Hand-over note after visiting a regional water utility's laboratory service.

They are tendering for 600 syringe pump modules a year, each with a ten-port distribution valve. Their analysers use them to meter samples and reagents at treatment works. Stroke is 60 mm, supply 24 V.

**Pumping.** 100 N on the plunger, at up to 60 mm/s. Syringes run from 50 µL to 25 mL; those up to 5 mL must reach 6.8 bar. At least 5,000 increments a stroke, and volume within 1% of a full stroke. The next port within 0.25 s. No liquid passage under 0.8 mm. Liquids are water, dilute acids and alkalis.

**Duty.** One full draw and dispense a minute, day and night, for five years, in a damp indoor cabinet at 5 to 40 °C. If the host cuts the supply, the loaded plunger must stay put.

**Syringes and tubes.** The tender leaves their make open. Barrels have a 1/4-28 UNF thread. Plunger ends are 6 mm thick with a cross hole for M4, 99 mm below the valve face when fully in. Tube fittings are flat-bottomed 1/4-28, with 9 mm heads that start 4.5 mm outside the port.

**Mounting.** The front face is 65 x 254 mm, to match its neighbours. It lies behind two upright bars with 46 mm between them. M4 screws come from the front: two columns 56 mm apart, three rows at 123 mm pitch, the lowest 3.4 mm above the bottom edge. Bays are on 75 mm centres. There is 130 mm behind the face, without the host's plug, and 45 mm in front with a syringe fitted. Mass 2.6 kg at most.

**Supply.** The host's 15-way D-sub plugs in at the rear and brings 24 V, 36 W at most, and the serial bus.

**Service.** Fitters must renew the valve's wearing parts from the front, with the module in place. On the bench they must move the plunger and read its state without a host.

---

**What the syringe does to the machine**

A 5 mL syringe has 5000/60 = 83 mm² of plunger, so 6.8 bar needs 57 N. A 25 mL one has 417 mm²; 100 N gives it 2.4 bar, and a full vacuum pulls it with 42 N. The rated case is therefore 100 N, pushing the arm down and the valve head up. The overload case is a motor stall. Five years of duty make 2.6 million cycles, or 315 km of travel.

**1. Fold the drive up behind the syringe**

At the bottom of the stroke, 33 mm remains under the nut. A 51 mm motor in line below the screw does not fit within the 254 mm face. The motor therefore stands behind the screw, shaft down, and a belt under the base joins them. Two 24-tooth pulleys and a 150 mm belt give 51 mm between centres.

**2. Get 60 mm/s and 100 N from one screw**

- A two-start Tr10 x 4 screw needs 900 rpm for 60 mm/s. A half step of a 1.8° motor moves 0.01 mm, so a stroke has 6,000 increments.
- With 65 N allowed for preload and carriage, the motor needs 165 x 4 / (2π x 0.52 x 0.95) = 213 N mm. The 57 mm stepper gives about 330 at that speed.
- Slow, at 500 N mm, it stalls at about 320 N. The controller lowers the current for slow moves and small syringes.
- Two 626 bearings, clamped solid both ways, take the thrust in the upper block. Dispensing presses them on the block's shoulder. A 696 below floats and takes the belt's pull.

**3. Carry a load 53 mm in front of the screw**

- Two 6 mm hardened rods guide the carriage on four LM6UU bushings. Two 19 mm bushings end to end in a plain block would have centres 19 mm apart, and a stall would load each with 320 x 53 / 19 / 2 = 446 N. They bear 265 N.
- The upper pair therefore stands in towers that rise into the bearing block. Centres are 36.9 mm apart, and a stall gives 320 x 53 / 36.9 / 2 = 230 N.
- The 10 x 10 mm aluminium arm bends at 100 x 28 / 167 = 17 MPa, or 54 in a stall.

**4. Lose no motion at reversal**

A second bronze nut, pushed by a 68 N spring, keeps the lead nut on one flank. That exceeds the 42 N vacuum pull and leaves 26 N for seal friction. A 50-slot disc on the screw, read in quadrature, shows every full step. A flag and a fork sensor give home.

The preload also replaces a brake. At a friction of 0.12, 168 N on the lead nut drives the screw with about 13 N mm, while the second nut resists with about 83.

**5. Hang everything on the front plate**

The 6061 plate carries base, bearing block and valve bridge on dowels. It is 15 mm thick at the joints and 6 mm beside the carriage. If the two strips beside the slot took the whole moment, they would see 5300 / 273 = 19 MPa, or 62 in a stall. Stiffness matters more: bent by that moment over 107 mm, they would let the syringe's ends spread by 5300 x 107 x 53 / (69,000 x 819) = 0.5 mm at 100 N. The rods add some bending of their own; covers and the analyser's bars stiffen the plate.

**6. Bring eleven threads to one sealing face**

- Ten solenoid valves, each 10 mm wide, would need 100 mm side by side in a 75 mm bay. One rotor on a flat face serves all ports.
- In a single row at 27°, the port floors would be 6.4 mm apart, with 0.7 mm of plastic between 5.7 mm seats. Two rows, 7 mm apart, give real walls. The axes of the closest pair splay, so their fittings are 9.4 mm apart where 9 mm heads begin.
- The head is PPSU and the rotor polyimide-filled PTFE. Both plastics suit the liquids, but alkalis can attack the polyimide filler, so that needs a soak test. Channels are 1 mm, and the rotor's groove is 1 mm deep. At 0.8 mm it would fall short of the brief as soon as its face wore; the extra depth holds about 1 µL more.
- Eight disc springs press with 180 N once settled. Less 20 N of liquid lift, on 101 mm², that is 1.6 MPa against 0.68. A further 0.2 mm of rotor wear, at 120 N/mm, takes another 24 N and leaves (156 - 20) / 101 = 1.35 MPa.

**7. Turn the valve, yet let it out forwards**

At a friction of 0.2, the face needs 198 x 0.2 x 4 = 160 N mm, plus seal drag. A 35 mm stepper through 5:1 gives 450 running. At 180°/s the next port, 27° on, takes 0.15 s. The 117° from port 10 on to port 1 would take 0.65 s, so the controller crosses this gap at 600°/s, in 117/600 = 0.20 s, which leaves 0.05 s for ramps. The motor then runs at 500 rpm and must still give 160 / (5 x 0.9) = 36 N mm, plus seal drag. An off-centre tang enters a slotted coupling, so the valve pulls out forwards and goes back one way only. A slotted disc reports each port and home.

**8. Find room for the board and its leads**

The board stands along the left side, notched round the motor, with holes for three buttons and light pipes for three lamps in the cover; the buttons and lamps themselves are not in the model yet. Sockets face inward through a window in the chassis. No lead flexes, because motors and sensors are fixed.

**Making, at 600 a year**

- Plate, base, block, bridge, carriage and arm: milled 6061, anodised. The volume does not repay casting tools. Pockets have corner radii for the cutter; threads and seats are masked.
- Screw, nuts, thumbscrew, spacer, coupling, collar and rotor cup: turned, with flats, slots, keyway and pin holes milled.
- Head and rotor: turned from rod, drilled or milled, sealing faces skimmed and lapped last.
- Discs, retainer and flag: laser-cut stainless. Chassis and covers: 1.5 mm 5052, laser-cut, bent where needed with a 1.5 mm inside radius.
- Nut spring: coiled from stainless wire. Rotor pad: cut from EPDM sheet. Board: FR4.
- Bought: motors, gearbox, bearings, rods, bushings, belt, pulleys, disc springs, seals, sensors and connectors.

**Assembly**

1. Run both nuts and the spring onto the screw until the spring is 11 mm long; fit them into the carriage from below.
2. Add arm, flag, lower bearing and bushings, with slow retaining compound and a ring behind each bushing.
3. Press the rods into the base, lower the carriage on, and add block and front plate. The compound cures with the bushings in line on the rods.
4. Fit upper bearings with a picked shim, retainer, encoder disc, lock nut and sensors.
5. Fit motor, pulleys and belt; draw the motor back with 70 N and tighten.
6. Fit the valve drive on its bridge, then the valve body, pad, rotor and head.
7. Fit chassis, board, plugs, covers and thumbscrew. Leak-test each port and weigh a stroke.

For valve service, remove the syringe and three head screws: rotor and pad come out. Three collar screws then free the rest.

**Check against the brief**

| Target | Verdict |
|---|---|
| 60 mm stroke | Met; stops lie 2 mm above and 3.5 mm below |
| 100 N at 60 mm/s | Met by calculation: 213 of 330 N mm |
| 6.8 bar up to 5 mL | Force and face pressure met; leak test due |
| 5,000 increments | Met: 6,000 |
| Volume within 1% | Not shown: at 100 N the plate may spread 0.5 of the 0.6 mm, before rods and arm; work out the whole, thicken the strips beside the slot if it is over, then test |
| Water, dilute acids and alkalis | Alkali on the rotor's filler to be tested |
| Next port in 0.25 s | 0.15 s, and 0.20 s from port 10 on to port 1, plus ramps; ramps and the motor's torque at 500 rpm to be tested |
| 0.8 mm passages | Met until 0.2 mm has worn off the rotor's face, as its groove is 1 mm deep; the rotor must be renewed before then, at an interval the valve's wear test has to give |
| Five years' duty | Bushings: 50 x (206/72)³ = 1,170 km against 315, met; nuts, valve, belt, ball bearings and gearbox to be tested |
| Damp, 5 to 40 °C | To be tested: the screw's ball bearings and the bushings are plain steel and rely on grease, with stainless ones to replace them if they rust; heating too |
| Holds without supply | Met by calculation; to be tested greased |
| Syringe and fittings | Met: 201 - 102 = 99 mm from valve face to plunger screw; 0.4 mm between the closest heads |
| Face and screw pattern | Met: 65 x 254 mm; M4 at 56 and 123 mm, the lowest 3.4 mm up |
| 46 mm gap | Met: 41 mm collar; side fittings clear bars up to 13 mm thick, a size the utility must confirm |
| 75 mm bay | Body met: 67.8 mm over the lamps; side ports have 18 mm each, less 4.5 mm before the heads, for fitting and tube bend; ask for the fittings' length, then test |
| 130 mm behind | Met: 115.5 mm |
| 45 mm in front | Met: 39 mm with a syringe |
| 2.6 kg | Estimated at 2.2 to 2.4 kg, of which motors and gearbox 0.83; to be weighed |
| 24 V, 36 W | Not shown: pumping takes 0.213 x 94 = 20 W at the shaft; add losses, valve and board. The controller must hold 1.5 A, as the 2 A fuse passes 48 W. D-sub drawn; its pins and serial bus are to be agreed |
| Front service, bench controls | Front service met; bench controls open until the board has its buttons, lamps and software; a neighbouring module hides buttons and lamps |

Still open: the slot has no wiper, so drips can reach the screw; it needs one, or a drip guard. A full-current stall can bend a loosely fitted thumbscrew, which needs a stronger steel than 303. The valve's groove sweeps any ports between the old and new one; the utility must say which liquids may not meet.

design.py (build123d, millimetres) builds the pieces and their assembly, and ends with product, the parts list, where each made piece names the folder of its shop programs. Its other words: bodies: what moves as one, the first standing still; joins: how the copies of a body hold; joints: a tree, each at 0 in the pose drawn; flexible: thin and springy; stops: copies that meet at the end of a range; couples: gears, screws, belts and cables; springs: their two ends; cables: drawn only; order: each copy with the way it comes from, and how far; show: about six seconds of the product at work; stands: false if it is held, hung or bolted down; mounted: what a wall, door or bench holds; part_of: the larger machine; yearly: how many are made in a year; spec: the ratings, loads, sizes and flows of such a product; drives: what moves each axis; tools: tool points with their payload; unit: two parts of one bought reducer or screw. Part 1 of 3:

FILE: design.py
"""Syringe pump module: 60 mm stroke, ten-port distribution valve, 24 V."""
import math

from build123d import *


# ---------------------------------------------------------------- Case
WIDTH, DEPTH, HEIGHT = 65, 112, 254
SHEET, BEND_R = 1.5, 1.5
HALF = WIDTH / 2
FRAME_HALF = HALF - SHEET - 0.05  # the blocks that the side covers lie on
FRAME_TOP = HEIGHT - SHEET
REAR_Y = DEPTH - SHEET  # inside of the rear wall, where the two side covers meet
SEAM = 0.4
COVER_TOP = FRAME_TOP - 0.2
COVER_SCREW_Y, COVER_SCREW_Z = 17.5, (4.5, 144.5, 247.5)
REAR_SCREW_X, REAR_SCREW_Z = (-8, 8), (12, 98, 179, 244)
TOP_SCREWS = [(-20, 19), (20, 19)]
BOTTOM_SCREWS = [(-14.5, 20), (14.5, 20), (-8, 106.5), (8, 106.5)]
VENT_LENGTH, VENT_WIDTH, VENT_Y = 38, 6.5, 81.3
VENT_Z = [33 + 11 * k for k in range(5)]
REAR_VENT_LENGTH, REAR_VENT_X, REAR_VENT_Z = 19, 15, [195 + 11 * k for k in range(4)]
BUTTON_D, BUTTON_Y, BUTTON_Z = 3, 46.4, [48 + 12.8 * k for k in (-1, 0, 1)]
LAMP_D, LAMP_PROUD, LAMP_Y, LAMP_Z = 3, 2.8, (49, 59, 69), 174
LAMP_HOLE = 2.47
TAB_WIDTH, TAB_END, TAB_RELIEF = 28, 238, 2  # the top cover's rear tab
CLINCH_HOLE = 4.2

# ---------------------------------------------------------------- Front plate
PLATE_T, PLATE_THIN, PLATE_CHAMFER, END_CHAMFER = 15, 6, 1.5, 0.8
CHEEK_Y, CHEEK_Z, REBATE_X = 13, (29, 209), FRAME_HALF - 0.05
SLOT_WIDTH, SLOT_Z, SLOT_R, SLOT_CHAMFER = 19.5, (10, 121), 2.5, 0.5
MOUNT_HOLES = [(x, 126.4 + 123 * k) for x in (-28, 28) for k in (-1, 0, 1)]
PLATE_POCKETS = [(168, 186, 4), (200, 240, 7)]  # from z, to z, floor y
POCKET_HALF, POCKET_R = 27, 6

# ---------------------------------------------------------------- Plunger axis
STROKE, OVERTRAVEL = 60, 2  # the overtravel is the one at the top
SCREW_Y, ROD_Y, ROD_X = 28, 20, (-19.5, 19.5)
ROD_D, ROD_Z, ROD_VENT = 6, (17, 164), 3  # the bearing block stops on the upper ends
BASE_TOP, DECK_UNDER, WALL_Y = 25, 17, 25  # base: front deck and the wall under it
MOTOR_Z, MOTOR_DECK_UNDER, MOTOR_DECK_Y, RIB_Y = 29.5, 23.5, 47, 52
NOTCH_Y, FOOT_HALF, FOOT_Y = (30, 50), 14, 103
PULLEY_ROOM, PULLEY_ROOF = 11, 18  # radius of the recess round the screw's pulley, and its roof, 1.5 over the flange
BASE_SCREWS, BASE_PINS = [(-20, 9), (20, 9)], [(-27, 17), (27, 17)]  # x, z
BLOCK_Z, BLOCK_HALF, BLOCK_BACK = (138, 166), 16, 42
BLOCK_SCREWS, BLOCK_PINS = [(x, BLOCK_Z[1] - 4.5) for x in (-26.5, 26.5)], [(x, BLOCK_Z[1] - 4.5) for x in (-13, 13)]
UPPER_BEARING, LOWER_BEARING = (6, 19, 6), (6, 15, 5)  # 626 and 696: bore, outside, width
UPPER_SHOULDER_D, LOWER_SHOULDER_D = 16, 12.5
# The 626 pair is clamped face to face, solid both ways: the retainer holds the outer rings on the block's shoulder, the lock nut the inner ones on the screw's.
# The shim between the inner rings is picked to equal the pair's gauged end play. A 320 N stall is a third of one bearing's static rating.
SHIM = (6.05, 9, 0.1)  # bore, outside, usual thickness
BEARING_PROUD = 0.3  # over the widths' tolerance, so the retainer always bears on the rings and not on the block
BEARING_TOP = BLOCK_Z[1] + BEARING_PROUD
BEARING_Z = BEARING_TOP - 2 * UPPER_BEARING[2]
INNER_RING_Z, INNER_RING_STEP = BEARING_Z - SHIM[2] / 2, UPPER_BEARING[2] + SHIM[2]
INNER_RING_TOP = BEARING_TOP + SHIM[2] / 2
CLIP_D, CLIP_T, CLIP_WIDTH, CLIP_Z = 5, 0.7, 0.8, 19.1  # DIN 6799 5, its groove, and its place under the lower bearing
RETAINER_T, RETAINER_HOLE, RETAINER_SCREWS = 2.5, UPPER_SHOULDER_D, [(-12.5, SCREW_Y), (12.5, SCREW_Y)]
RETAINER_TOP = BEARING_TOP + RETAINER_T

# Lead screw Tr10 x 4 (P2), ISO 2904
# Its thread is cut and polished, not rolled
THREAD_D, THREAD_PITCH, LEAD, THREAD_ROOT, THREAD_TIP, THREAD_ANGLE = 10, 2, 4, 7.5, 0.65, 30
NUT_BORE, NUT_ROOT = 8, 10.5
SCREW_Z = (2.5, BLOCK_Z[1] + 18)
THREAD_Z, RUN_OUT, COLLAR_Z, RELIEF_D = (26, 133), 3, 140, 7.3
JOURNAL_D, LOCK_THREAD_Z, FLAT_R, FLAT_TOP = 6, SCREW_Z[1] - 10, 2.5, 9
NUT_D, NUT_LENGTH, NUT_FLANGE_D, NUT_FLANGE_T, NUT_SCREW_X = 15.95, 12, 26, 4, (-10.5, 10.5)
NUT_SPRING = dict(wire=1.7, outer=15, active_coils=2.5, free_length=16.5, fitted_length=11)  # 68 N; a 25 mL syringe draws with 57 N at most
FOLLOWER_LENGTH, KEYWAY_WIDTH, KEYWAY_FLOOR = 10, 3.1, 6.3
# The keyway is open at the top and ends less than half a pitch under its pin: the nuts only seat with the spring compressed.
KEY_TRAVEL = 0.75  # for wear
KEYWAY_END = FOLLOWER_LENGTH / 2 - KEYWAY_WIDTH / 2 - KEY_TRAVEL

CARRIAGE_Z, CARRIAGE_FRONT, CARRIAGE_BACK, CARRIAGE_HALF = (97, 136), 12, 40.5, 13.5
# On a 53 mm arm and 36.9 between centres, 100 N puts 72 N on each of four LM6UU and a 320 N stall 230 N; they bear 265 N
BUSHING_D, BUSHING_LENGTH, BUSHING_BOSS_R, ROD_CLEAR_D, NUT_SEAT_D = 12, 19, 8, 8, 16
TOWER_D, TOWER_TOP = 15, 155.5  # the upper bushings stand in two towers
TOWER_ROOM, TOWER_ROOF = TOWER_D + 1, TOWER_TOP + OVERTRAVEL + 0.5
BUSHING_SEAT = BUSHING_D + 0.1  # the bushings are bonded on the rods, and the compound takes up errors of pitch and line
# Each bushing is shut in between its seat's floor and a retaining ring, with 0.1 of end play, so it stays seated while the compound is wet.
BUSHING_RING, RING_GROOVE_WIDTH, RING_LAND = (10.5, 12.7, 0.4), 0.5, 0.8  # bore, outside in its groove, thickness
BUSHING_RECESS = RING_LAND + RING_GROOVE_WIDTH
BUSHING_DEPTH = BUSHING_RECESS + BUSHING_LENGTH
NUT_Z = CARRIAGE_Z[0] - NUT_FLANGE_T
FOLLOWER_Z = NUT_Z + NUT_LENGTH + NUT_SPRING["fitted_length"]
KEY_Z = FOLLOWER_Z + FOLLOWER_LENGTH / 2
LOWEST = MOTOR_Z - NUT_Z  # the nut's flange lands on a tongue of the base
STOP_HALF, STOP_Y = 6, 37.5

ARM_SIDE, ARM_Z, ARM_END, BOSS_END, BOSS_D, ARM_CHAMFER = 10, 102, -16.5, -22, 9.2, 0.3
FLANGE_HALF, FLANGE_Y, FLANGE_TOP, ARM_FLARE_R, ARM_ROOT_R = 9.5, 7, 132, 4, 1.5
ARM_SCREW_Z, ARM_PIN_Z, ARM_COUNTERBORE = (113, 126), (102, 119.5), (6, 3.1)
KNOB_D, KNOB_LENGTH, KNOB_SHANK, KNOB_SOCKET, KNOB_FLUTES = 9, 11, 16, 4, 28
KNOB_CONE, KNOB_MOUTH, KNOB_RELIEF = 1.5, 5, (3.1, 1.6)  # the relief's diameter and width
ARM_THREAD, ARM_PIN_DEPTH = KNOB_SHANK + 1.5, 2.8

FLAG_T, FLAG_FOOT, FLAG_BLADE, FLAG_Z = 0.8, 25, 8, (107, 117, 122, 135.5)  # foot from, to; step; tip
FLAG_CORNER, FLAG_SCREWS = 1.5, [(-9, 112), (9, 112)]

# Motor NEMA 23, belt GT2 with 24 teeth on both pulleys
BELT_LENGTH, BELT_PITCH, BELT_WIDTH, PULLEY_TEETH = 150, 2, 6, 24
MOTOR_Y = SCREW_Y + (BELT_LENGTH - PULLEY_TEETH * BELT_PITCH) / 2
MOTOR_SIDE, MOTOR_FLAT, MOTOR_HOLES, MOTOR_PILOT, MOTOR_SHAFT = 56.4, 38, 47.14, 38.1, 6.35
MOTOR_FLANGE_T, MOTOR_STACK, MOTOR_LENGTH = 5, (9, 41.5), 51
MOTOR_SCREWS = [(x * MOTOR_HOLES / 2, MOTOR_Y + y * MOTOR_HOLES / 2) for x in (-1, 1) for y in (-1, 1)]
PILOT_SLOT, MOTOR_SLIDE = MOTOR_PILOT + 0.2, 3  # pilot and screws slide in slots to tension the belt
NUT_TRAP, NUT_TRAP_ROOF = (MOTOR_SLIDE + 10, 7.2), 26  # the motor's M4 nuts slide in it but cannot turn: length, width
PULLEY_R = PULLEY_TEETH * BELT_PITCH / math.pi / 2 - 0.254
PULLEY_HUB, PULLEY_LENGTH, BELT_Z = 6, 14, 12.5  # each pulley is set flush with its shaft's end
PULLEY_MIDDLE = (PULLEY_HUB + PULLEY_LENGTH) / 2

# Fork sensors and their discs
SENSOR_HOLES, SENSOR_EAR, SENSOR_GAP_Z, SENSOR_OFFSET = (-6.5, 6.5), 2.5, 5, 18
DISC_D, DISC_T, DISC_TRACK = 30, 0.5, (11, 13.8)
ENCODER_SLOTS, ENCODER_SLOT, PORT_SLOT, HOME_SLOT = 50, 0.75, 1, 2.4
ENCODER_Z = RETAINER_TOP + SENSOR_GAP_Z - DISC_T / 2
SPACER_D, SPACER_BORE, SPACER_LENGTH = 9, 6.1, ENCODER_Z - INNER_RING_TOP
HOME_SENSOR_Z = 141.5
FLAG_Y = BLOCK_BACK + SENSOR_GAP_Z - FLAG_T / 2

# ---------------------------------------------------------------- Valve
# Its pieces are built along their own z, which points forward from the plate's face; angles run clockwise from the top.
VALVE_Z = 216
COLLAR_D, COLLAR_T, BARREL_D, BARREL_STEP, COLLAR_LENGTH = 41, 2, (29, 28), 6, 13.5
COLLAR_SCREW_R, COLLAR_SCREW_ANGLES = 17.5, (0, 120, 240)
SPIGOT_D, SPIGOT_LENGTH, VALVE_BORE = 18, 14, 14.1
STEM_BUSH, STEM_BUSH_FLANGE, STEM_BUSH_SEAT = (6.04, 8.05, 4), (12, 1), 8  # bore as fitted, outside with its press, length
SPIGOT_FIT, HEAD_THREAD, HEAD_SCREW_HOLE = SPIGOT_D - 0.04, 9.5, 2.7
FACE_GROOVE, WEEP_D, WEEP_AT = (7.9, 9.2, 0.78), 1.5, 11.5  # inner and outer radius, depth
MOUTH_D, MOUTH_CONE = 14.8, (10.2, 9.2)  # the cup's O-ring passes the weep hole without touching, then a cone leads it in
HEAD_D, HEAD_T, HEAD_FLAT, HEAD_CHAMFER = 40, 16, 15, 0.5
HEAD_SCREW_R, HEAD_SCREW_ANGLES, HEAD_PIN_X = 11, (0, 135, 225), (-11.5, 11.5)
PORT_MOUTHS = (-118, -105, -71, -47, -20, 20, 47, 71, 105, 118)
PORT_ANGLES = (-123, -100, -70, -45, -20, 20, 45, 70, 100, 123)  # of their axes: the close pairs spread, to take nuts of 9.4
REAR_ROW, FRONT_ROW = 4.5, 11.5
SYRINGE_Y = -COLLAR_LENGTH - FRONT_ROW
PORT_ROWS = (REAR_ROW, FRONT_ROW, REAR_ROW, FRONT_ROW, REAR_ROW, REAR_ROW, FRONT_ROW, REAR_ROW, FRONT_ROW, REAR_ROW)
PORT_D, PORT_PITCH, PORT_CORE, PORT_DEPTH, PORT_THREAD = 6.35, 25.4 / 28, 5.5, 6.2, 4.8  # 1/4-28 UNF, flat bottom, depths
PORT_SEAT_D, PORT_SEAT_T = 5.7, 1.5  # a PTFE washer fills what the tap cannot reach, so that the thread runs down to the sealing floor
CHANNEL_D, CHANNEL_OVERRUN, STATION_R, STATION_STEP = 1, 0.15, 4.5, 27
STATIONS = [STATION_STEP * (k - 4.5) for k in range(10)]
ROTOR_D, ROTOR_T, ROTOR_GROOVE, PAD_D, PAD_T = 12, 7.5, 1, 11.7, 1
DRIVE_PIN, DRIVE_PIN_R, DRIVE_PIN_ANGLES = (2.5, 10), 3, (70, 180, 290)  # unevenly spaced, so the rotor fits one way only
DRIVE_PIN_DEPTH, DRIVE_PIN_PRESS, DRIVE_PIN_PILOT, ROTOR_HOLE, PAD_HOLE = 4, 2.48, (2.3, 4.6), (2.55, 5.4), 2.7
CUP_D, CUP_Z, CUP_GROOVE = 13.95, (-0.5, 12.5), (11.45, 1.5, 3.5)  # groove: diameter, from, to
CUP_FLOOR, CUP_POCKET = COLLAR_LENGTH - ROTOR_T - PAD_T, ROTOR_D + 0.08
STEM_D, STEM_END, CUP_LIFT = 5.98, -23.6, 0.8  # with the head off, the cup rises so far until its clip holds it
STEM_CLIP_Z = -SPIGOT_LENGTH - STEM_BUSH_FLANGE[1] - CUP_LIFT - CLIP_T
TANG_T, TANG_LENGTH, TANG_OFFSET, TANG_CHAMFER = 2.2, 5.9, 0.9, 0.6  # off centre, so it enters the coupling one way only
THRUST_BEARING = (6, 14, 5)  # F6-14M
# Eight greased disc springs in series, guided by the stem, press evenly all round: 198 N as drawn, 180 N once pad and rotor have given 0.15.
# Less 20 N of lift, on 101 mm2 of lapped face, that is 1.6 MPa: 2.3 times the rated 0.68 MPa.
DISC_SPRING, DISC_SPRINGS, SPRING_STACK = (6.2, 12.5, 0.5), 8, 5.4  # DIN 2093 B 12.5: bore, outside, thickness; the stack is 6.8 free
DISC_SPRING_FITTED = SPRING_STACK / DISC_SPRINGS
SPRING_SEAT = CUP_Z[0] - THRUST_BEARING[2] - SPRING_STACK

# Valve drive
COUPLING_D, COUPLING_Y, COUPLING_SLOT, COUPLING_LEAD_IN, COUPLING_SPIGOT = 16, (18, 35), (TANG_T + 0.06, 5.9), 0.8, 8
COUPLING_BORE, COUPLING_PILOT, COUPLING_SET_Y = (6.02, 9.3), (5.8, 9.9), 28.5
DISC_SCREW_R, DISC_SCREW_ANGLES = 6, (90, 215, 325)  # unevenly spaced, so the disc's slots fit one way only
VALVE_DISC_BORE, DISC_THREAD = COUPLING_SPIGOT + 0.15, 4.5
BRIDGE_HALF, BRIDGE_Z, BRIDGE_LEG, BRIDGE_WALL, BRIDGE_EAR_Y = 21, 188, 10, (37, 41), 23
BRIDGE_LEG_Z = (BRIDGE_Z + BRIDGE_LEG / 2, FRAME_TOP - BRIDGE_LEG / 2)
BRIDGE_SCREWS = [(x, z) for z in BRIDGE_LEG_Z for x in (-13, 13)]
BRIDGE_PINS = [(0, z) for z in BRIDGE_LEG_Z]
VALVE_DISC_Y = BRIDGE_WALL[0] - SENSOR_GAP_Z - DISC_T / 2
GEARBOX_D, GEARBOX_LENGTH, GEARBOX_PILOT, GEARBOX_SHAFT, GEAR_RATIO = 32, 28, 20, 15, 5
GEARBOX_SEAT, BRIDGE_COUNTERBORE = GEARBOX_PILOT + 0.05, 7.5
GEARBOX_SCREW_R, GEARBOX_SCREW_ANGLES = 13, (45, 135, 225, 315)
VALVE_MOTOR_SIDE, VALVE_MOTOR_LENGTH = 35.2, 34

# ---------------------------------------------------------------- Chassis and board
CHASSIS_X, CHASSIS_Y, CHASSIS_Z, CHASSIS_FOOT, CHASSIS_EDGE = -BLOCK_HALF, (34, 46), (90, 187), 17.5, 14
CHASSIS_WINDOW = (47, 93, 102, 176)
CHASSIS_SCREWS = [(40, 21), (38.2, 150)]  # y, z: into the base and the bearing block
STANDOFFS, STANDOFF_LENGTH = [(40, 35), (40, 72), (40, 181), (99, 96), (99, 181)], 6
BOARD_T, BOARD_HOLE, BOARD_Y, BOARD_Z = 1.6, 3.2, (35, 50, 105), (29, 86, 190)
BOARD_X = CHASSIS_X - STANDOFF_LENGTH
DSUB_Z, DSUB_SCREWS = 140, (-16.66, 16.66)  # DA-15, IEC 60807
XH, PH = (2.5, 5.75, 7, 9.8), (2, 4.5, 6, 8)  # JST series: pitch, depth, height, mated height
PLUG_GRIP = 0.04
SENSOR_LEAD, TIE_Y = 2, BRIDGE_WALL[1] + 17
TIE_X = (GEARBOX_D + SENSOR_LEAD) / 2
SOCKETS = {  # series, poles, y, z, upright
    "J1": (XH, 10, 86, 136, True), "J2": (XH, 4, 62, 107, False), "J3": (XH, 4, 83, 170, False),
    "J4": (PH, 4, 60, 163, False), "J5": (PH, 4, 60, 151, False), "J6": (PH, 4, 83, 159, False)}

# ---------------------------------------------------------------- Holes
PITCH = {2: 0.4, 2.5: 0.45, 3: 0.5, 4: 0.7, 6: 1}
CORE = {2: 1.6, 2.5: 2.05, 3: 2.5, 4: 3.3}
CLEAR = {2: 2.2, 2.5: 2.9, 3: 3.4, 4: 4.5}
LEAD_IN, COUNTERSINK = 0.3, 4.8
PIN_PRESS, PIN_SLIP, PIN_DEPTH = 2.97, 3.03, 5.5
COVER_THREAD, FRAME_THREAD, SMALL_THREAD = 5.5, 7.5, 7  # tapped depths for cover, M4 frame and other screws

UP, DOWN, FRONT, BACK, LEFT, RIGHT = (0, 0, 1), (0, 0, -1), (0, -1, 0), (0, 1, 0), (-1, 0, 0), (1, 0, 0)
ON_BASE = (Align.CENTER, Align.CENTER, Align.MIN)


def at(x, y, z, way=UP, turn=0):
    """A place whose z points along way, turned clockwise about it."""
    across = {LEFT: FRONT, RIGHT: BACK}.get(way, RIGHT)
    return Plane((x, y, z), x_dir=across, z_dir=way).location * Rot(0, 0, -turn)


def clock(radius, angle):
    return radius * math.sin(math.radians(angle)), radius * math.cos(math.radians(angle))


def port_points(place, angle, station, row):
    """A port's mouth on the head's rim, its floor, and the end of its channel over a station of the sealing face."""
    mouth = Vector(*clock(HEAD_D / 2, place), row)
    return mouth, mouth - Vector(*clock(PORT_DEPTH, angle)), Vector(*clock(STATION_R, station), row)


def toward(start, end):
    """A place at start whose z points at end."""
    return Plane(start, z_dir=end - start).location


def point_length(d):
    """Of a 118 degree drill."""
    return d / 2 / math.tan(math.radians(59))


def drilled_depth(size, thread):
    return thread + 2 * PITCH[size]


def turned(profile):
    """The solid of a half section, given as (radius, z)."""
    return Solid.revolve(Face(Wire.make_polygon([(r, 0, z) for r, z in profile])), 360, Axis.Z)


class Bore(BasePartObject):
    """A hole down from its mouth: steps of (diameter, depth), a lead-in, and a drill's point or a flat end."""

    def __init__(self, *steps, lead_in=LEAD_IN, pointed=False):
        profile, top = [(0, 0)] + [(steps[0][0] / 2 + lead_in, 0)] * (lead_in > 0), lead_in
        for d, depth in steps:
            profile += [(d / 2, -top), (d / 2, -depth)]
            top = depth
        profile.append((0, -top - pointed * point_length(d)))
        super().__init__(turned(profile), mode=Mode.SUBTRACT)


def tapped_hole(size, depth, through=False):
    if through:
        return Bore((size, depth), lead_in=0.2)
    return Bore((size, depth), (CORE[size], drilled_depth(size, depth)), lead_in=0.2, pointed=True)


def reamed_hole(d, depth):
    return Bore((d, depth), (round(d - 0.2, 1), depth + 0.7), pointed=True)


def countersunk_hole(depth):
    return Bore((CLEAR[2.5], depth), lead_in=(COUNTERSINK - CLEAR[2.5]) / 2)


def outline(corners):
    """A face from corners (x, y) or (x, y, radius)."""
    with BuildSketch(mode=Mode.PRIVATE) as sketch:
        with BuildLine():
            Polyline(*[corner[:2] for corner in corners], close=True)
        make_face()
        for x, y, radius in (corner for corner in corners if len(corner) == 3):
            fillet(sketch.vertices().sort_by_distance((x, y, 0))[0], radius)
    face = sketch.sketch.face()
    return face if face.normal_at().Z > 0 else -face


def both_sides(corners):
    """The corners of a right half, followed by their mirror images."""
    return corners + [(-x, *rest) for x, *rest in reversed(corners)]


def box_corners(x0, x1, y0, y1, radius):
    return [(x0, y0, radius), (x1, y0, radius), (x1, y1, radius), (x0, y1, radius)]


# ---------------------------------------------------------------- Outlines
SLOT = box_corners(-SLOT_WIDTH / 2, SLOT_WIDTH / 2, *SLOT_Z, SLOT_R)
RELIEF = both_sides([(19, BASE_TOP, 6), (27, CHEEK_Z[0] + 2, 3), (WIDTH, CHEEK_Z[0] + 2), (WIDTH, BLOCK_Z[0] + 0.5)])
TOWER_POCKETS = [box_corners(x - TOWER_D / 2, x + TOWER_D / 2, BLOCK_Z[0] - 5, TOWER_ROOF, 2.2) for x in ROD_X]
REBATE_ROOM = [(CHEEK_Y, -20), (CHEEK_Y, CHEEK_Z[0], 1.2), (PLATE_THIN, CHEEK_Z[0], 2.2), (PLATE_THIN, CHEEK_Z[1], 2.2),
          (CHEEK_Y, CHEEK_Z[1], 1.2), (CHEEK_Y, HEIGHT + 20), (WIDTH, HEIGHT + 20), (WIDTH, -20)]
COVER_EDGE = [(CHEEK_Y + SEAM, 0, 0.5), (CHEEK_Y + SEAM, CHEEK_Z[0] + SEAM, 1.6), (PLATE_THIN + SEAM, CHEEK_Z[0] + SEAM, 1.8),
              (PLATE_THIN + SEAM, CHEEK_Z[1] - SEAM, 1.8), (CHEEK_Y + SEAM, CHEEK_Z[1] - SEAM, 1.6), (CHEEK_Y + SEAM, COVER_TOP, 0.5)]
BASE_BACK = REAR_Y - 0.05
BASE_PLAN = [(FRAME_HALF, PLATE_T), (FRAME_HALF, BASE_BACK, 3), (-FRAME_HALF, BASE_BACK, 3), (-FRAME_HALF, NOTCH_Y[1], 1),
             (CHASSIS_X, NOTCH_Y[1], 3.5), (CHASSIS_X, NOTCH_Y[0], 3.5), (-FRAME_HALF, NOTCH_Y[0], 1), (-FRAME_HALF, PLATE_T)]
DECK_ROOM = both_sides([(WIDTH, 0), (WIDTH, MOTOR_DECK_Y), (STOP_HALF, MOTOR_DECK_Y, 6.5), (STOP_HALF, STOP_Y, 2)])
FOOT_PLAN = box_corners(-FOOT_HALF, FOOT_HALF, FOOT_Y, DEPTH + 20, 2)
BLOCK_PLAN = both_sides([(FRAME_HALF, PLATE_T), (FRAME_HALF, WALL_Y), (BLOCK_HALF, WALL_Y, 5.5), (BLOCK_HALF, BLOCK_BACK, 1)])
CARRIAGE_PLAN = both_sides([(ROD_X[1] + BUSHING_BOSS_R, CARRIAGE_FRONT, 7.5), (ROD_X[1] + BUSHING_BOSS_R, ROD_Y + BUSHING_BOSS_R, 7.5),
                            (CARRIAGE_HALF, ROD_Y + BUSHING_BOSS_R, 6.5), (CARRIAGE_HALF, CARRIAGE_BACK, 1)])
ARM_SECTION = both_sides([(ARM_SIDE / 2 - ARM_CHAMFER, ARM_Z - ARM_SIDE / 2), (ARM_SIDE / 2, ARM_Z - ARM_SIDE / 2 + ARM_CHAMFER),
                          (ARM_SIDE / 2, ARM_Z + ARM_SIDE / 2 - ARM_CHAMFER), (ARM_SIDE / 2 - ARM_CHAMFER, ARM_Z + ARM_SIDE / 2)])
RETAINER_PLAN = both_sides([(BLOCK_HALF, PLATE_T + 1, 6), (BLOCK_HALF, 32, 5), (11, 42, 5), (11, SCREW_Y + SENSOR_OFFSET + 4, 3)])
BRIDGE_FACE = both_sides([(BRIDGE_HALF, BRIDGE_Z, 1), (BRIDGE_HALF, FRAME_TOP - BRIDGE_LEG, 6.5), (FRAME_HALF, FRAME_TOP - BRIDGE_LEG, 1), (FRAME_HALF, FRAME_TOP)])
TAB_ROOT = REAR_Y - SHEET - BEND_R
TOP_PLAN = [(HALF, 0, 0.8), (HALF, DEPTH, SHEET + BEND_R), (TAB_WIDTH / 2 + TAB_RELIEF, DEPTH),
            (TAB_WIDTH / 2 + TAB_RELIEF, TAB_ROOT - 2, 0.9), (TAB_WIDTH / 2, TAB_ROOT - 2, 0.9)]
BOTTOM_PLAN = box_corners(-FRAME_HALF + 0.2, FRAME_HALF - 0.2, PLATE_T + 0.2, BASE_BACK - 0.2, 2)
CHASSIS_FRONT = [(CHASSIS_Y[0], CHASSIS_Z[1], 2), (CHASSIS_Y[0], CHASSIS_FOOT, 2), (CHASSIS_Y[1], CHASSIS_FOOT, 2), (CHASSIS_Y[1], CHASSIS_Z[0], 5)]
BOARD_PLAN = [(BOARD_Y[0], BOARD_Z[0], 1), (BOARD_Y[1], BOARD_Z[0], 1), (BOARD_Y[1], BOARD_Z[1], 2), (BOARD_Y[2], BOARD_Z[1], 1),
              (BOARD_Y[2], BOARD_Z[2], 1), (BOARD_Y[0], BOARD_Z[2], 1)]
DSUB_CUTOUT, DSUB_WINDOW = box_corners(-5.2, 5.2, DSUB_Z - 13.55, DSUB_Z + 13.55, 1.5), box_corners(-7, 7, DSUB_Z - 22, DSUB_Z + 22, 2)
BUSHING_MOUTHS = [at(x, ROD_Y, z, way) for z, way in ((CARRIAGE_Z[0], DOWN), (TOWER_TOP, UP)) for x in ROD_X]
COLLAR_SCREWS = [clock(COLLAR_SCREW_R, a) for a in COLLAR_SCREW_ANGLES]
HEAD_SCREWS = [clock(HEAD_SCREW_R, a) for a in HEAD_SCREW_ANGLES]
GEARBOX_SCREWS = [clock(GEARBOX_SCREW_R, a) for a in GEARBOX_SCREW_ANGLES]
DISC_SCREWS = [clock(DISC_SCREW_R, a) for a in DISC_SCREW_ANGLES]
DRIVE_PINS = [clock(DRIVE_PIN_R, a) for a in DRIVE_PIN_ANGLES]
PORTS = [port_points(*port) for port in zip(PORT_MOUTHS, PORT_ANGLES, STATIONS, PORT_ROWS)]
PORTS.append(tuple(Vector(0, y, FRONT_ROW) for y in (-HEAD_FLAT, PORT_DEPTH - HEAD_FLAT, 0)))  # takes the syringe
ENCODER_WINDOWS = [(360 * k / ENCODER_SLOTS, ENCODER_SLOT) for k in range(ENCODER_SLOTS)]
VALVE_WINDOWS = [(90 - station, PORT_SLOT) for station in STATIONS] + [(-90, HOME_SLOT)]


# ---------------------------------------------------------------- Frame
def make_front_plate():
    with BuildPart() as plate:
        Box(WIDTH, PLATE_T, FRAME_TOP, align=(Align.CENTER, Align.MIN, Align.MIN))
        chamfer(plate.faces().sort_by(Axis.Y)[0].edges().filter_by(Axis.Z), PLATE_CHAMFER)
        for z, inward in ((0, END_CHAMFER), (FRAME_TOP, -END_CHAMFER)):
            extrude(Plane.YZ * outline([(0, z), (END_CHAMFER, z), (0, z + inward)]), HALF, both=True, mode=Mode.SUBTRACT)
        extrude(Plane.XZ * outline(SLOT), -PLATE_T, mode=Mode.SUBTRACT)
        chamfer(plate.faces().sort_by(Axis.Y)[0].inner_wires()[0].edges(), SLOT_CHAMFER)
        # Room for the carriage and the encoder disc, and a pocket behind the valve
        extrude(Plane.XZ.offset(-PLATE_THIN) * outline(RELIEF), -PLATE_T, mode=Mode.SUBTRACT)
        for z0, z1, floor in PLATE_POCKETS:
            extrude(Plane.XZ.offset(-floor) * outline(box_corners(-POCKET_HALF, POCKET_HALF, z0, z1, POCKET_R)), -PLATE_T, mode=Mode.SUBTRACT)
        for pocket in TOWER_POCKETS:
            extrude(Plane.XZ.offset(-PLATE_THIN) * outline(pocket), -PLATE_T, mode=Mode.SUBTRACT)
        # The cover lies flush in a stepped rebate on each side
        for side in (-1, 1):
            extrude(Plane.YZ.offset(side * REBATE_X) * outline(REBATE_ROOM), side * 2, mode=Mode.SUBTRACT)
        # Panel mounting: six M4 on 56 x 123 x 123
        for x, z in MOUNT_HOLES:
            with Locations(at(x, 0, z, FRONT)):
                thin = BASE_TOP < z < BLOCK_Z[0]
                tapped_hole(4, PLATE_THIN if thin else FRAME_THREAD, through=thin)
        with Locations(at(0, 0, VALVE_Z, FRONT)):
            Bore((SPIGOT_D, PLATE_T))
            with Locations(*COLLAR_SCREWS):
                tapped_hole(2.5, PLATE_POCKETS[1][2], through=True)
        with Locations(*[at(x, PLATE_T, z, BACK) for x, z in BASE_SCREWS + BLOCK_SCREWS + BRIDGE_SCREWS]):
            tapped_hole(4, FRAME_THREAD)
        with Locations(*[at(x, PLATE_T, z, BACK) for x, z in BASE_PINS + BLOCK_PINS + BRIDGE_PINS]):
            reamed_hole(PIN_SLIP, PIN_DEPTH)
    return plate.part


def cover_screw_holes(z):
    with Locations(at(-FRAME_HALF, COVER_SCREW_Y, z, LEFT), at(FRAME_HALF, COVER_SCREW_Y, z, RIGHT)):
        tapped_hole(2.5, COVER_THREAD)


def plate_fixing(screws, pins):
    """Clearance holes for M4 and seats for dowels, in the face that lies on the front plate."""
    with Locations(*[at(x, PLATE_T, z, FRONT) for x, z in screws]):
        Bore((CLEAR[4], WALL_Y - PLATE_T + 1), lead_in=0)
    with Locations(*[at(x, PLATE_T, z, FRONT) for x, z in pins]):
        reamed_hole(PIN_PRESS, PIN_DEPTH)


def make_base():
    with BuildPart() as base:
        extrude(Plane.XY.offset(SHEET) * outline(BASE_PLAN), MOTOR_Z - SHEET)
        extrude(Plane.XY.offset(BASE_TOP) * outline(DECK_ROOM), MOTOR_Z - BASE_TOP, mode=Mode.SUBTRACT)
        # The belt runs under the decks, between the front wall and the rear foot
        with BuildSketch():
            with Locations((0, WALL_Y)):
                Rectangle(WIDTH, DEPTH, align=(Align.CENTER, Align.MIN))
            add(outline(FOOT_PLAN), mode=Mode.SUBTRACT)
        extrude(amount=DECK_UNDER, mode=Mode.SUBTRACT)
        with Locations((0, SCREW_Y, 0)):
            Cylinder(PULLEY_ROOM, PULLEY_ROOF, align=ON_BASE, mode=Mode.SUBTRACT)
        with BuildSketch():
            with Locations((0, RIB_Y)):
                Rectangle(WIDTH, DEPTH, align=(Align.CENTER, Align.MIN))
            add(outline(FOOT_PLAN), mode=Mode.SUBTRACT)
        extrude(amount=MOTOR_DECK_UNDER, mode=Mode.SUBTRACT)
        # Motor face: NEMA 23
        with BuildSketch(Plane.XY.offset(MOTOR_DECK_UNDER)):
            with Locations((0, MOTOR_Y)):
                SlotCenterToCenter(MOTOR_SLIDE, PILOT_SLOT, rotation=90)
            with Locations(*MOTOR_SCREWS):
                SlotCenterToCenter(MOTOR_SLIDE, CLEAR[4], rotation=90)
        extrude(amount=10, mode=Mode.SUBTRACT)
        with BuildSketch(Plane.XY.offset(NUT_TRAP_ROOF)):
            with Locations(*MOTOR_SCREWS):
                SlotOverall(*NUT_TRAP, rotation=90)
        extrude(amount=-NUT_TRAP_ROOF, mode=Mode.SUBTRACT)
        with Locations((0, SCREW_Y, BASE_TOP)):
            Bore((LOWER_BEARING[1], LOWER_BEARING[2] + 0.5), (LOWER_SHOULDER_D, BASE_TOP - DECK_UNDER))
        with Locations(*[(x, ROD_Y, BASE_TOP) for x in ROD_X]):
            reamed_hole(ROD_D - 0.02, BASE_TOP - ROD_Z[0])
        plate_fixing(BASE_SCREWS, BASE_PINS)
        cover_screw_holes(COVER_SCREW_Z[0])
        with Locations(*[at(x, BASE_BACK, REAR_SCREW_Z[0], BACK) for x in REAR_SCREW_X]):
            tapped_hole(2.5, BASE_BACK - FOOT_Y, through=True)
        with Locations(*[at(x, y, SHEET, DOWN) for x, y in BOTTOM_SCREWS]):
            tapped_hole(2.5, COVER_THREAD)
        with Locations(at(CHASSIS_X, *CHASSIS_SCREWS[0], LEFT)):
            tapped_hole(3, COVER_THREAD)
    return base.part


def make_bearing_block():
    bottom, top = BLOCK_Z
    with BuildPart() as block:
        extrude(Plane.XY.offset(bottom) * outline(BLOCK_PLAN), top - bottom)
        with Locations((0, SCREW_Y, top)):
            Bore((UPPER_BEARING[1], top - BEARING_Z), (UPPER_SHOULDER_D, top - bottom))
        with Locations(*[at(x, ROD_Y, bottom, DOWN) for x in ROD_X]):
            Bore((TOWER_ROOM, TOWER_ROOF - bottom), lead_in=0)
        with Locations(*[at(x, ROD_Y, TOWER_ROOF, DOWN) for x in ROD_X]):
            reamed_hole(ROD_D + 0.02, ROD_Z[1] - TOWER_ROOF)
            Hole(ROD_VENT / 2, top - TOWER_ROOF)
        with Locations(*[(x, y, top) for x, y in RETAINER_SCREWS]):
            tapped_hole(2.5, SMALL_THREAD)
        with Locations(*[at(x, BLOCK_BACK, HOME_SENSOR_Z, BACK) for x in SENSOR_HOLES]):
            tapped_hole(2.5, COVER_THREAD)
        with Locations(at(CHASSIS_X, *CHASSIS_SCREWS[1], LEFT)):
            tapped_hole(3, COVER_THREAD)
        plate_fixing(BLOCK_SCREWS, BLOCK_PINS)
        cover_screw_holes(COVER_SCREW_Z[1])
    return block.part


def make_bearing_retainer():
    with BuildPart() as retainer:
        extrude(outline(RETAINER_PLAN), RETAINER_T)
        with Locations((0, SCREW_Y)):
            Hole(RETAINER_HOLE / 2)
        with Locations(*RETAINER_SCREWS):
            Hole(CLEAR[2.5] / 2)
        with Locations(*[(x, SCREW_Y + SENSOR_OFFSET) for x in SENSOR_HOLES]):
            Hole(2.5 / 2)
    return retainer.part


def make_valve_bridge():
    with BuildPart() as bridge:
        extrude(Plane.XZ.offset(-PLATE_T) * outline(BRIDGE_FACE), PLATE_T - BRIDGE_WALL[1])
        with Locations((0, BRIDGE_WALL[0], BRIDGE_Z + BRIDGE_LEG)):
            Box(WIDTH, DEPTH, FRAME_TOP - BRIDGE_Z - 2 * BRIDGE_LEG, align=(Align.CENTER, Align.MAX, Align.MIN), mode=Mode.SUBTRACT)
        # The top leg's ears take the cover screws
        with Locations(*[(side * (BRIDGE_HALF + 10), BRIDGE_EAR_Y, VALVE_Z) for side in (-1, 1)]):
            Box(20, DEPTH, HEIGHT, align=(Align.CENTER, Align.MIN, Align.MIN), mode=Mode.SUBTRACT)
        with Locations(at(0, BRIDGE_WALL[1], VALVE_Z, BACK)):
            Bore((GEARBOX_SEAT, 5))
            with Locations(*GEARBOX_SCREWS):
                Bore((CLEAR[3], 5), lead_in=0)
            with Locations(*[(SENSOR_OFFSET, y) for y in SENSOR_HOLES]):
                tapped_hole(2.5, BRIDGE_WALL[1] - BRIDGE_WALL[0], through=True)
        with Locations(*[at(x, BRIDGE_WALL[1], z, BACK) for x, z in BRIDGE_SCREWS]):
            Bore((BRIDGE_COUNTERBORE, BRIDGE_WALL[1] - WALL_Y), lead_in=0)
        with Locations(*[(x, y, FRAME_TOP) for x, y in TOP_SCREWS]):
            tapped_hole(2.5, COVER_THREAD)
        plate_fixing(BRIDGE_SCREWS, BRIDGE_PINS)
        cover_screw_holes(COVER_SCREW_Z[2])
    return bridge.part


# ---------------------------------------------------------------- Plunger drive
def thread_grooves(root_r, mouth_r, first, last):
    """One turn of the trapezoidal groove at each pitch; the middle of the first one starts at z = first on +x."""
    mouth = THREAD_TIP + 2 * abs(mouth_r - root_r) * math.tan(math.radians(THREAD_ANGLE / 2))
    section = Face(Wire.make_polygon([(root_r, 0, -THREAD_TIP / 2), (mouth_r, 0, -mouth / 2), (mouth_r, 0, mouth / 2), (root_r, 0, THREAD_TIP / 2)]))
    turn = Solid.sweep(section, Wire([Edge.make_helix(LEAD, LEAD, root_r)]), is_frenet=True)
    return [Pos(0, 0, first + k * THREAD_PITCH) * turn for k in range(int((last - first) / THREAD_PITCH) + 1)]


def nut_phase(seat_z):
    """The grooves of a nut that stands at seat_z lie half a pitch off the screw's."""
    return (THREAD_Z[0] + THREAD_PITCH / 2 - seat_z) % THREAD_PITCH


def nut_grooves(seat_z, length):
    return thread_grooves(NUT_ROOT / 2, NUT_BORE / 2 - 0.1, nut_phase(seat_z) - LEAD - THREAD_PITCH, length + 1)


def make_lead_screw():
    journal, crest, relief = JOURNAL_D / 2, THREAD_D / 2, RELIEF_D / 2
    run_in = crest - relief
    with BuildPart() as screw:
        add(turned([(0, SCREW_Z[0]), (journal - 0.5, SCREW_Z[0]), (journal, SCREW_Z[0] + 0.5), (journal, BASE_TOP), (relief, BASE_TOP),
                    (relief, THREAD_Z[0]), (crest, THREAD_Z[0] + run_in), (crest, THREAD_Z[1] - RUN_OUT), (relief, THREAD_Z[1]),
                    (relief, COLLAR_Z), (crest, COLLAR_Z), (crest, INNER_RING_Z), (journal, INNER_RING_Z),
                    (journal, SCREW_Z[1] - 0.7), (journal - 0.7, SCREW_Z[1]), (0, SCREW_Z[1])]))
        add(thread_grooves(THREAD_ROOT / 2, crest + 0.1, THREAD_Z[0] - LEAD, THREAD_Z[1]), mode=Mode.SUBTRACT)
        with Locations((0, 0, CLIP_Z)):
            add(make_ring(CLIP_D, THREAD_D, CLIP_WIDTH), mode=Mode.SUBTRACT)
        with Locations((0, FLAT_R, 0)):  # for the pulley's set screw
            Box(JOURNAL_D, 2, FLAT_TOP, align=(Align.CENTER, Align.MIN, Align.MIN), mode=Mode.SUBTRACT)
    return screw.part


def make_lead_nut():
    with BuildPart() as nut:
        Cylinder(NUT_FLANGE_D / 2, NUT_FLANGE_T, align=ON_BASE)
        Cylinder(NUT_D / 2, NUT_LENGTH, align=ON_BASE)
        chamfer(nut.edges().filter_by(GeomType.CIRCLE).sort_by(Axis.Z)[-1], LEAD_IN)
        Hole(NUT_BORE / 2)
        with Locations(*[(x, 0) for x in NUT_SCREW_X]):
            Hole(CLEAR[2.5] / 2)
        add(nut_grooves(NUT_Z, NUT_LENGTH), mode=Mode.SUBTRACT)
    return nut.part


def make_backlash_nut():
    with BuildPart() as nut:
        Cylinder(NUT_D / 2, FOLLOWER_LENGTH, align=ON_BASE)
        chamfer(nut.edges().filter_by(GeomType.CIRCLE), LEAD_IN)
        Hole(NUT_BORE / 2)
        with BuildSketch(Plane.XZ.offset(-KEYWAY_FLOOR)):
            with Locations((0, KEYWAY_END + FOLLOWER_LENGTH)):
                SlotOverall(2 * FOLLOWER_LENGTH, KEYWAY_WIDTH, rotation=90)
        extrude(amount=-3, mode=Mode.SUBTRACT)
        add(nut_grooves(FOLLOWER_Z, FOLLOWER_LENGTH), mode=Mode.SUBTRACT)
    return nut.part


def make_ring(bore, outside, length):
    with BuildPart() as ring:
        Cylinder(outside / 2, length, align=ON_BASE)
        Hole(bore / 2)
    return ring.part


def make_nut_spring():
    return make_ring(NUT_SPRING["outer"] - 2 * NUT_SPRING["wire"], NUT_SPRING["outer"], NUT_SPRING["fitted_length"])


def make_carriage():
    bottom, top = CARRIAGE_Z
    with BuildPart() as carriage:
        extrude(Plane.XY.offset(bottom) * outline(CARRIAGE_PLAN), top - bottom)
        with Locations(*[(x, ROD_Y, top) for x in ROD_X]):
            Cylinder(TOWER_D / 2, TOWER_TOP - top, align=ON_BASE)
        with Locations(*BUSHING_MOUTHS):
            Bore((BUSHING_SEAT, RING_LAND), (BUSHING_RING[1], BUSHING_RECESS), (BUSHING_SEAT, BUSHING_DEPTH), (ROD_CLEAR_D, TOWER_TOP - bottom))
        with Locations((0, SCREW_Y, top)):
            Bore((NUT_SEAT_D, top - bottom))
        with Locations(at(0, SCREW_Y, bottom, DOWN)):
            Bore((NUT_SEAT_D, 1))
        with Locations(*[at(x, SCREW_Y, bottom, DOWN) for x in NUT_SCREW_X]):
            tapped_hole(2.5, SMALL_THREAD)
        with Locations(*[at(0, CARRIAGE_FRONT, z, FRONT) for z in ARM_SCREW_Z]):
            tapped_hole(3, SCREW_Y - CARRIAGE_FRONT, through=True)
        with Locations(*[at(0, CARRIAGE_FRONT, z, FRONT) for z in ARM_PIN_Z], at(0, CARRIAGE_BACK, KEY_Z, BACK)):
            Bore((PIN_PRESS, 10))
        with Locations(*[at(x, CARRIAGE_BACK, z, BACK) for x, z in FLAG_SCREWS]):
            tapped_hole(2.5, SMALL_THREAD)
    return carriage.part

def make_plunger_arm():
    half, bottom = ARM_SIDE / 2, CARRIAGE_Z[0]
    with BuildPart() as arm:
        # Seen from above: the bar flares into the flange
        extrude(Plane.XY.offset(bottom) * outline(both_sides([(half, ARM_END), (half, FLANGE_Y, ARM_FLARE_R), (FLANGE_HALF, FLANGE_Y), (FLANGE_HALF, CARRIAGE_FRONT)])), FLANGE_TOP - bottom)
        extrude(Plane.YZ * outline([(BOSS_END, ARM_Z + half), (FLANGE_Y, ARM_Z + half, ARM_ROOT_R), (FLANGE_Y, FLANGE_TOP + 1), (BOSS_END, FLANGE_TOP + 1)]), WIDTH, both=True, mode=Mode.SUBTRACT)
        # The bar's edges are broken, from its end to the flare
        with BuildSketch(Plane.XZ.offset(-ARM_END)):
            with Locations((0, ARM_Z)):
                Rectangle(2 * ARM_SIDE, 2 * ARM_SIDE)
            add(outline(ARM_SECTION), mode=Mode.SUBTRACT)
        extrude(amount=ARM_END - FLANGE_Y + ARM_FLARE_R, mode=Mode.SUBTRACT)
        chamfer(arm.faces().sort_by(Axis.Y)[0].edges(), ARM_CHAMFER)
        with Locations(at(0, ARM_END, ARM_Z, FRONT)):
            Cylinder(BOSS_D / 2, ARM_END - BOSS_END, align=ON_BASE)
        chamfer(arm.faces().sort_by(Axis.Y)[0].edges(), LEAD_IN)
        with Locations(at(0, BOSS_END, ARM_Z, FRONT)):
            tapped_hole(4, ARM_THREAD)
        with Locations(*[at(0, FLANGE_Y, z, FRONT) for z in ARM_SCREW_Z]):
            Bore(ARM_COUNTERBORE, (CLEAR[3], CARRIAGE_FRONT - FLANGE_Y), lead_in=0)
        with Locations(*[at(0, CARRIAGE_FRONT, z, BACK) for z in ARM_PIN_Z]):
            reamed_hole(PIN_SLIP, ARM_PIN_DEPTH)
    return arm.part


def make_thumbscrew():
    r, (neck, relief) = KNOB_D / 2, KNOB_RELIEF
    with BuildPart() as screw:
        add(turned([(0, -KNOB_SHANK), (1.5, -KNOB_SHANK), (2, 0.5 - KNOB_SHANK), (2, -relief), (neck / 2, -relief), (neck / 2, 0), (r - KNOB_CONE, 0),
                    (r, KNOB_CONE), (r, KNOB_LENGTH - 0.5), (r - 0.5, KNOB_LENGTH), (0, KNOB_LENGTH)]))
        with BuildSketch():  # straight knurl
            with PolarLocations(r + 0.15, KNOB_FLUTES):
                Rectangle(0.55, 0.55, rotation=45)
        extrude(amount=KNOB_LENGTH, mode=Mode.SUBTRACT)
        with BuildSketch(Plane.XY.offset(KNOB_LENGTH)):
            RegularPolygon(KNOB_SOCKET / 2 + 0.03, 6, major_radius=False)
        extrude(amount=-KNOB_SOCKET, mode=Mode.SUBTRACT)
        with Locations((0, 0, KNOB_LENGTH)):
            Bore((KNOB_SOCKET, KNOB_SOCKET + 1), lead_in=(KNOB_MOUTH - KNOB_SOCKET) / 2, pointed=True)
    return screw.part


def make_home_flag():
    t, (z0, z1, step, tip) = FLAG_T, FLAG_Z
    with BuildPart() as flag:
        extrude(Plane.YZ * outline([(CARRIAGE_BACK, z0), (CARRIAGE_BACK + t, z0), (CARRIAGE_BACK + t, step, t), (FLAG_Y + t, step, 2 * t),
                                    (FLAG_Y + t, tip), (FLAG_Y, tip), (FLAG_Y, step + t, t), (CARRIAGE_BACK, step + t, 2 * t)]), FLAG_BLADE / 2, both=True)
        extrude(Plane.XZ.offset(-CARRIAGE_BACK) * outline(box_corners(-FLAG_FOOT / 2, FLAG_FOOT / 2, z0, z1, FLAG_CORNER)), -t)
        with Locations(*[at(x, CARRIAGE_BACK + t, z, BACK) for x, z in FLAG_SCREWS]):
            Hole(CLEAR[2.5] / 2, t)
    return flag.part


def make_disc(bore, slots, screws=()):
    with BuildPart() as disc:
        with BuildSketch():
            Circle(DISC_D / 2)
            Circle(bore / 2, mode=Mode.SUBTRACT)
            for angle, width in slots:
                with Locations(clock(sum(DISC_TRACK) / 2, angle)):
                    Rectangle(width, DISC_TRACK[1] - DISC_TRACK[0], rotation=-angle, mode=Mode.SUBTRACT)
            for place in screws:
                with Locations(place):
                    Circle(CLEAR[2] / 2, mode=Mode.SUBTRACT)
        extrude(amount=DISC_T)
    return disc.part


def make_encoder_disc():
    return make_disc(SPACER_BORE, ENCODER_WINDOWS)


def make_disc_spacer():
    return make_ring(SPACER_BORE, SPACER_D, SPACER_LENGTH)


# ---------------------------------------------------------------- Valve
def make_valve_collar():
    lower, upper, spigot = BARREL_D[0] / 2, BARREL_D[1] / 2, SPIGOT_FIT / 2
    with BuildPart() as collar:
        add(turned([(0, -SPIGOT_LENGTH), (spigot - 0.5, -SPIGOT_LENGTH), (spigot, 0.5 - SPIGOT_LENGTH), (spigot, 0), (COLLAR_D / 2, 0),
                    (COLLAR_D / 2, COLLAR_T - 0.4), (COLLAR_D / 2 - 0.4, COLLAR_T), (lower, COLLAR_T), (lower, BARREL_STEP - 0.5),
                    (upper, BARREL_STEP), (upper, COLLAR_LENGTH), (0, COLLAR_LENGTH)]))
        with Locations((0, 0, COLLAR_LENGTH)):
            Bore((MOUTH_D, COLLAR_LENGTH - MOUTH_CONE[0]), (VALVE_BORE, COLLAR_LENGTH - SPRING_SEAT), lead_in=0)
            with Locations(*HEAD_SCREWS):
                tapped_hole(2.5, HEAD_THREAD)
            with Locations(*[(x, 0) for x in HEAD_PIN_X]):
                reamed_hole(PIN_PRESS, PIN_DEPTH)
        with Locations(at(0, 0, -SPIGOT_LENGTH, DOWN)):
            Bore((STEM_BUSH_SEAT, SPIGOT_LENGTH))
        with Locations((0, 0, MOUTH_CONE[1])):
            Cone(VALVE_BORE / 2, MOUTH_D / 2, MOUTH_CONE[0] - MOUTH_CONE[1], align=ON_BASE, mode=Mode.SUBTRACT)
        with BuildSketch(Plane.XY.offset(COLLAR_LENGTH)):
            Circle(FACE_GROOVE[1])
            Circle(FACE_GROOVE[0], mode=Mode.SUBTRACT)
        extrude(amount=-FACE_GROOVE[2], mode=Mode.SUBTRACT)
        with Locations(*[(x, y, COLLAR_T) for x, y in COLLAR_SCREWS]):
            countersunk_hole(COLLAR_T)
        with Locations(at(0, -upper, WEEP_AT, FRONT)):
            Bore((WEEP_D, upper), lead_in=0)
    return collar.part


def make_valve_head():
    with BuildPart() as head:
        Cylinder(HEAD_D / 2, HEAD_T, align=ON_BASE)
        with Locations((0, -HEAD_FLAT, 0)):
            Box(HEAD_D, HEAD_D, HEAD_T, align=(Align.CENTER, Align.MAX, Align.MIN), mode=Mode.SUBTRACT)
        chamfer(head.edges().filter_by(Plane.XY), HEAD_CHAMFER)
        with Locations(*HEAD_SCREWS):
            Hole(HEAD_SCREW_HOLE / 2)
        with Locations(*[at(x, 0, 0, DOWN) for x in HEAD_PIN_X]):
            Bore((PIN_SLIP, HEAD_T))
        for mouth, floor, end in PORTS:
            with Locations(toward(floor, mouth) * Pos(0, 0, PORT_DEPTH + 1)):
                Bore((PORT_D, 1 + PORT_THREAD), (PORT_CORE, 1 + PORT_DEPTH), lead_in=1 + LEAD_IN)
            with Locations(toward(end, floor) * Pos(0, 0, (floor - end).length + 1)):
                Bore((CHANNEL_D, 1 + (floor - end).length + CHANNEL_OVERRUN), lead_in=0, pointed=True)
            with Locations(at(end.X, end.Y, 0, DOWN)):
                Bore((CHANNEL_D, end.Z + CHANNEL_OVERRUN), lead_in=0, pointed=True)
    return head.part


def make_valve_rotor():
    with BuildPart() as rotor:
        Cylinder(ROTOR_D / 2, ROTOR_T, align=ON_BASE)
        chamfer(rotor.edges().filter_by(GeomType.CIRCLE).sort_by(Axis.Z)[0], LEAD_IN)
        with BuildSketch(Plane.XY.offset(ROTOR_T)):  # joins the centre to one station
            with Locations((0, STATION_R / 2)):
                SlotCenterToCenter(STATION_R, CHANNEL_D, rotation=90)
        extrude(amount=-ROTOR_GROOVE, mode=Mode.SUBTRACT)
        with Locations(*[at(x, y, 0, DOWN) for x, y in DRIVE_PINS]):
            Bore(ROTOR_HOLE, lead_in=0.2)
    return rotor.part


def make_rotor_pad():
    with BuildPart() as pad:
        Cylinder(PAD_D / 2, PAD_T, align=ON_BASE)
        with Locations(*DRIVE_PINS):
            Hole(PAD_HOLE / 2)
    return pad.part


def make_rotor_cup():
    r, stem, (groove_d, groove_from, groove_to) = CUP_D / 2, STEM_D / 2, CUP_GROOVE
    half, root = TANG_T / 2, STEM_END + TANG_LENGTH
    with BuildPart() as cup:
        add(turned([(0, STEM_END), (stem - 0.4, STEM_END), (stem, STEM_END + 0.4), (stem, CUP_Z[0]), (r - LEAD_IN, CUP_Z[0]), (r, CUP_Z[0] + LEAD_IN),
                    (r, groove_from), (groove_d / 2, groove_from), (groove_d / 2, groove_to), (r, groove_to), (r, CUP_Z[1]), (0, CUP_Z[1])]))
        with Locations((0, 0, STEM_CLIP_Z)):
            add(make_ring(CLIP_D, CUP_D, CLIP_WIDTH), mode=Mode.SUBTRACT)
        with Locations((0, 0, CUP_Z[1])):
            Bore((CUP_POCKET, CUP_Z[1] - CUP_FLOOR))
        with Locations(*[(x, y, CUP_FLOOR) for x, y in DRIVE_PINS]):
            Bore((DRIVE_PIN_PRESS, DRIVE_PIN_DEPTH), DRIVE_PIN_PILOT)
        for side in (-1, 1):
            cheek = [(half - TANG_CHAMFER, STEM_END), (half, STEM_END + TANG_CHAMFER), (half, root), (STEM_D, root), (STEM_D, STEM_END)]
            extrude(Plane.YZ * outline([(TANG_OFFSET + side * y, z) for y, z in cheek]), STEM_D, both=True, mode=Mode.SUBTRACT)
    return cup.part


def make_coupling():
    """z = 0 is the disc's seat; the slot for the valve's tang looks forward."""
    front, rear, r, spigot = VALVE_DISC_Y - COUPLING_Y[0], VALVE_DISC_Y - COUPLING_Y[1], COUPLING_D / 2, COUPLING_SPIGOT / 2
    with BuildPart() as coupling:
        add(turned([(0, rear), (spigot - LEAD_IN, rear), (spigot, rear + LEAD_IN), (spigot, 0), (r, 0), (r, front - 0.5), (r - 0.5, front), (0, front)]))
        with Locations(at(0, 0, rear, DOWN)):
            Bore(COUPLING_BORE, COUPLING_PILOT)
        half, depth = COUPLING_SLOT[0] / 2, COUPLING_SLOT[1]
        slot = both_sides([(half + COUPLING_LEAD_IN, front), (half, front - COUPLING_LEAD_IN), (half, front - depth)])
        extrude(Plane.YZ * outline([(TANG_OFFSET + y, z) for y, z in slot]), COUPLING_D, both=True, mode=Mode.SUBTRACT)
        with Locations(*[at(x, y, 0, DOWN) for x, y in DISC_SCREWS]):
            Bore((2, DISC_THREAD), (CORE[2], drilled_depth(2, DISC_THREAD)), lead_in=0, pointed=True)
        with Locations(at(0, r, VALVE_DISC_Y - COUPLING_SET_Y, BACK)):
            Bore((3, r), lead_in=0)
    return coupling.part


def make_valve_disc():
    return make_disc(VALVE_DISC_BORE, VALVE_WINDOWS, DISC_SCREWS)


# ---------------------------------------------------------------- Covers, chassis and board
def cover_screw_places(side):
    """Three on the side wall and four on the rear wall; side is -1 on the left and 1 on the right."""
    return [at(side * HALF, COVER_SCREW_Y, z, (side, 0, 0)) for z in COVER_SCREW_Z] + [at(side * REAR_SCREW_X[1], DEPTH, z, BACK) for z in REAR_SCREW_Z]


def make_right_cover():
    inner = HALF - SHEET
    with BuildPart() as cover:
        extrude(outline([(HALF, 0), (HALF, DEPTH, SHEET + BEND_R), (SEAM / 2, DEPTH), (SEAM / 2, REAR_Y), (inner, REAR_Y, BEND_R), (inner, 0)]), COVER_TOP)
        extrude(Plane.YZ * outline(COVER_EDGE + [(DEPTH + 1, COVER_TOP), (DEPTH + 1, 0)]), WIDTH, mode=Mode.INTERSECT)
        with BuildSketch(Plane.YZ):
            with Locations(*[(VENT_Y, z) for z in VENT_Z]):
                SlotOverall(VENT_LENGTH, VENT_WIDTH)
        extrude(amount=WIDTH, mode=Mode.SUBTRACT)
        with BuildSketch(Plane.XZ.offset(-DEPTH)):
            with Locations(*[(REAR_VENT_X, z) for z in REAR_VENT_Z]):
                SlotOverall(REAR_VENT_LENGTH, VENT_WIDTH)
            add(outline(DSUB_WINDOW))
        extrude(amount=SHEET, mode=Mode.SUBTRACT)
        with Locations(*cover_screw_places(1)):
            countersunk_hole(SHEET)
    return cover.part


def make_left_cover():
    with BuildPart() as cover:
        add(make_right_cover().mirror(Plane.YZ))
        with Locations(*[at(-HALF, BUTTON_Y, z, LEFT) for z in BUTTON_Z]):
            Hole(BUTTON_D / 2, SHEET)
        with Locations(*[at(-HALF, y, LAMP_Z, LEFT) for y in LAMP_Y]):
            Hole(LAMP_HOLE / 2, SHEET)
    return cover.part


def make_top_cover():
    with BuildPart() as cover:
        extrude(Plane.XY.offset(FRAME_TOP) * outline(both_sides(TOP_PLAN + [(TAB_WIDTH / 2, TAB_ROOT)])), SHEET)
        extrude(Plane.YZ * outline([(TAB_ROOT - 1, HEIGHT), (REAR_Y, HEIGHT, SHEET + BEND_R), (REAR_Y, TAB_END), (REAR_Y - SHEET, TAB_END),
                                    (REAR_Y - SHEET, FRAME_TOP, BEND_R), (TAB_ROOT - 1, FRAME_TOP)]), TAB_WIDTH / 2, both=True)
        with Locations(*[at(x, REAR_Y, REAR_SCREW_Z[3], BACK) for x in REAR_SCREW_X]):
            Hole(CLINCH_HOLE / 2, SHEET)
        with Locations(*[(x, y, HEIGHT) for x, y in TOP_SCREWS]):
            countersunk_hole(SHEET)
    return cover.part
